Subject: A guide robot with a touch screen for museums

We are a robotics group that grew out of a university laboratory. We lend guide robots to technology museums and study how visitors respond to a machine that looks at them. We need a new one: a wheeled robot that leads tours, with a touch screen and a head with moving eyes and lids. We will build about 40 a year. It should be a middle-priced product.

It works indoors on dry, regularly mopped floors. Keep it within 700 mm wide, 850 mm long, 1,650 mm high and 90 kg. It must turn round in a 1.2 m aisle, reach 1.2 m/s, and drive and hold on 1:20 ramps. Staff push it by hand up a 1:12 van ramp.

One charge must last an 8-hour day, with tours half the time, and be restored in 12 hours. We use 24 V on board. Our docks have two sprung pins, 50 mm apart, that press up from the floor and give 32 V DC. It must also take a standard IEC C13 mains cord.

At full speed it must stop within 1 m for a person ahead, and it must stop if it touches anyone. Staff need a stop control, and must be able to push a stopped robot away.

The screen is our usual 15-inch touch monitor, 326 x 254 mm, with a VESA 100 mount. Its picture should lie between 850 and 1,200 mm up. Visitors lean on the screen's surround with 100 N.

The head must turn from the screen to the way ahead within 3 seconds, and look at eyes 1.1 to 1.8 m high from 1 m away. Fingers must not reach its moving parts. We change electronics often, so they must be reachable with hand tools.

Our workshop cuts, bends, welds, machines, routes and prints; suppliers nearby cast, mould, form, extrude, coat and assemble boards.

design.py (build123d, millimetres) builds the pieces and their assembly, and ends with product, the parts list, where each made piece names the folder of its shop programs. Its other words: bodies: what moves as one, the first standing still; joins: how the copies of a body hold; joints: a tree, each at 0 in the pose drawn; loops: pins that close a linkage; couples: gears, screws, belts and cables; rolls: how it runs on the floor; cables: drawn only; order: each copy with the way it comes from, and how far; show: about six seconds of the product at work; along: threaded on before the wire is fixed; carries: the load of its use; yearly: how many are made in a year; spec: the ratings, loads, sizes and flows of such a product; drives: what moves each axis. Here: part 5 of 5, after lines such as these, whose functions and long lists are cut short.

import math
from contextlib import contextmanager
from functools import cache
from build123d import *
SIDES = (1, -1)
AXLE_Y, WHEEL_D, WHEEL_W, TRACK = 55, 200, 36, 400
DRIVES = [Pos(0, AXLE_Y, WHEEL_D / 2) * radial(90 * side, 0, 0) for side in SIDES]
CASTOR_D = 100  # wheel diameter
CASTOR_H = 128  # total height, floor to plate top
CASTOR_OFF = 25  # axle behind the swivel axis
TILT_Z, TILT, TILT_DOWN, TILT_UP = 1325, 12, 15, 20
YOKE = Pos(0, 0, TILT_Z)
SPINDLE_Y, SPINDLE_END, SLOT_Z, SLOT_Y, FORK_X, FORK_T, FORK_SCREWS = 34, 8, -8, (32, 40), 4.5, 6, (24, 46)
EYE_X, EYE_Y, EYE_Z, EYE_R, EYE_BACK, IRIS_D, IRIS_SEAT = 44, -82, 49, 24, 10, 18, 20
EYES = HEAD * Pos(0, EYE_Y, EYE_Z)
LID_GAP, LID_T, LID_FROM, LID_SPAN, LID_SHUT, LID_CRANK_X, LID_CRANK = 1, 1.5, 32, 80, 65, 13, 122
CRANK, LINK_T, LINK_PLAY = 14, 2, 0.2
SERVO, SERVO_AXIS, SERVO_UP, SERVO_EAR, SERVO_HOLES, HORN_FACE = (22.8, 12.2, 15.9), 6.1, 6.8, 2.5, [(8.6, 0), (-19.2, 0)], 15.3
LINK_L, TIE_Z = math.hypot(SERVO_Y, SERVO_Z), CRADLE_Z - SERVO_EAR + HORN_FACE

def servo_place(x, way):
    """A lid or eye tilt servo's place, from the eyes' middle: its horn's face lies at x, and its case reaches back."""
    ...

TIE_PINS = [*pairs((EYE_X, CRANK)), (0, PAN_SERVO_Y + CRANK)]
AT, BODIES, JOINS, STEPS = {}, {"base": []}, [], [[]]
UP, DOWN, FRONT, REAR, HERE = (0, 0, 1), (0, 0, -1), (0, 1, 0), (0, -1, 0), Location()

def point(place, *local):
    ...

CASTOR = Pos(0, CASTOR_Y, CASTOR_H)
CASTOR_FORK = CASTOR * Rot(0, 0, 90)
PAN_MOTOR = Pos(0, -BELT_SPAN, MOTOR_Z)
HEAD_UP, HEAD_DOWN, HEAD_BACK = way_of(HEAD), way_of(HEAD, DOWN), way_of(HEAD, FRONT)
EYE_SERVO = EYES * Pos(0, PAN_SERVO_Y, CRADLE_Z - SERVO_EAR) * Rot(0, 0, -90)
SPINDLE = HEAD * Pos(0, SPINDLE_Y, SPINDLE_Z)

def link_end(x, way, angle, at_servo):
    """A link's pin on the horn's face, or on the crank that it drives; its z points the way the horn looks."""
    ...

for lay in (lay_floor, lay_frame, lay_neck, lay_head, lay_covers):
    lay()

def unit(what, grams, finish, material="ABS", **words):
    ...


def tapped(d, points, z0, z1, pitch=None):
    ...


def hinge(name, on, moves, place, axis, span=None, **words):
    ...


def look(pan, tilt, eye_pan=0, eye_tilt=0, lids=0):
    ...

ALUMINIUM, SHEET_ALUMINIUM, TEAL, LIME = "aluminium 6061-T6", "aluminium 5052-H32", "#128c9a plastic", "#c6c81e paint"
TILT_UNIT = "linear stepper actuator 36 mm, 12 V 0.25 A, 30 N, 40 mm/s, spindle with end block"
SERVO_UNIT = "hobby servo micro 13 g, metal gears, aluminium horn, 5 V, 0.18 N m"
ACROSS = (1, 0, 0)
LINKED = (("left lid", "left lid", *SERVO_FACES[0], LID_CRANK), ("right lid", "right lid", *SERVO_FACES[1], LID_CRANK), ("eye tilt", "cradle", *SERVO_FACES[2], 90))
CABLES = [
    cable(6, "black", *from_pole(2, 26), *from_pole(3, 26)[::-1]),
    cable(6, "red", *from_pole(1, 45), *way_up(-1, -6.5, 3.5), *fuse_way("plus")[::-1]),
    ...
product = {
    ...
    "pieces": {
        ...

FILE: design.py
        "Pan belt": unit("timing belt round-tooth 2 mm, 6 wide, endless, 158 long, 79 teeth", 1.2, "black rubber", "rubber", flexible=True),
        "Tilt motor": unit(TILT_UNIT, 85, "zinc steel", "steel"),
        "Tilt spindle": unit(TILT_UNIT, 10, "stainless steel", "stainless steel 303", threads=[{"male": False, "d": 3, "pitch": 0.5, "from": [4, 0, 0], "to": [-4, 0, 0]}]),
        "Servo": unit(SERVO_UNIT, 12.7, "black plastic", "PA6"),
        "Servo horn": unit(SERVO_UNIT, 1.3, "aluminium", ALUMINIUM, threads=tapped(2, [(CRANK, 0)], HORN_FACE, HORN_FACE - 3)),
        "Iris": unit("glass eye cabochon 18 mm", 1.5, "#1c2f8c paint", "glass"),
    },
    "bodies": BODIES,
    "joins": JOINS,
    "joints": [
        *(hinge(wheel, "base", wheel, frame * Pos(0, 0, TRACK / 2), (-1, 0, 0)) for frame, wheel in zip(DRIVES, ("right wheel", "left wheel"))),
        hinge("castor swivel", "base", "castor fork", CASTOR, UP),
        hinge("castor wheel", "castor fork", "castor wheel", CASTOR_FORK * Pos(-CASTOR_OFF, 0, CASTOR_D / 2 - CASTOR_H), (-1, 0, 0)),
        hinge("head pan", "base", "pan", YOKE, UP, [-265, 85]),
        hinge("pan rotor", "base", "pan rotor", PAN_MOTOR, UP),
        hinge("head tilt", "pan", "head", YOKE, (-1, 0, 0), [-TILT_DOWN - TILT, TILT_UP - TILT]),
        {"name": "tilt spindle", "type": "slide", "on": "head", "moves": "tilt spindle", "at": point(SPINDLE), "axis": HEAD_UP},
        hinge("eye tilt", "head", "cradle", EYES, (-1, 0, 0), [-20, 20]),
        hinge("eye pan", "cradle", "left eye", EYES * Pos(EYE_X, 0), HEAD_UP, [-30, 30]),
        hinge("right eye", "cradle", "right eye", EYES * Pos(-EYE_X, 0), HEAD_UP),
        hinge("eye pan horn", "cradle", "eye pan horn", EYE_SERVO, HEAD_UP),
        hinge("tie bar", "left eye", "tie bar", EYES * Pos(*TIE_PINS[0], TIE_Z), HEAD_UP),
        *(hinge(lid, "head", lid, EYES * Pos(side * EYE_X, 0), ACROSS, [0, LID_SHUT]) for side, lid in zip(SIDES, ("left lid", "right lid"))),
        *(hinge(f"{axis} horn", "head", f"{axis} horn", EYES * servo_place(x, way), ACROSS) for axis, _, x, way, _ in LINKED),
        *(hinge(f"{axis} link", body, f"{axis} link", link_end(x, way, angle, 0), ACROSS) for axis, body, x, way, angle in LINKED),
    ],
    "loops": [
        {"between": ["pan", "tilt spindle"], "type": "slot", "at": point(SPINDLE, FORK_X + FORK_T / 2, 0, 0), "axis": ACROSS, "along": FRONT},
        *({"between": ["tie bar", body], "at": point(EYES, *pin, TIE_Z), "axis": HEAD_UP} for body, pin in zip(("right eye", "eye pan horn"), TIE_PINS[1:])),
        *({"between": [f"{axis} link", f"{axis} horn"], "at": point(link_end(x, way, angle, 1)), "axis": ACROSS} for axis, _, x, way, angle in LINKED),
    ],
    "couples": [{"follows": "pan rotor", "drive": "head pan", "between": ["Motor pulley-1", "Pan pulley-1"], "belt": "Pan belt-1"}],
    "rolls": {"along": FRONT, "wheels": [["right wheel", "Tyre-1"], ["left wheel", "Tyre-2"], ["castor wheel", "Castor wheel-1"]]},
    "drives": [  # a wheel gives 70 N rated, so the robot gains 0.5 m/s2 up a 5% ramp with a third to spare; its brake holds 63 N, and that ramp asks 19
        *({"joint": wheel, "by": [f"Wheel gear-{k}", f"Gear output-{k}"], "rated": 7, "peak": 14, "speed": 805, "brake": True} for k, wheel in ((1, "right wheel"), (2, "left wheel"))),
        {"joint": "head pan", "by": ["Pan motor-1", "Pan motor shaft-1"], "rated": 0.5, "peak": 0.75, "speed": 90},
        {"joint": "head tilt", "by": ["Tilt motor-1", "Tilt spindle-1"], "rated": 0.7, "peak": 1, "speed": 60},
        *({"joint": axis, "by": [f"Servo-{k}", f"Servo horn-{k}"], "rated": 0.06, "peak": 0.18, "speed": speed} for k, (axis, speed) in enumerate((("left lid", 450), ("right lid", 450), ("eye pan", 180), ("eye tilt", 180)), 1)),
    ],
    "cables": CABLES,
    "order": STEPS[0],
    "carries": [{"on": ["Bezel-1"], "newtons": 100}],  # a visitor leans on the console
    "spec": {"grams": 75000, "size": [616, 733, 1500], "volts": 24, "watts": 80, "run_hours": 8, "mates": [["Display carrier-1", "VESA 100"]]},
    "show": [
        {"light": True, **look(0, -20, 25, -12), "seconds": 0.9},
        {**look(30, 4, -25, 12), "seconds": 0.9},
        {**look(30, 4, lids=LID_SHUT), "seconds": 0.4},
        {**look(30, 4), "seconds": 0.3},
        {**look(-180, -TILT), "seconds": 2.4},
        {"move": {"roll": 700}, "seconds": 1.6},
    ],
}
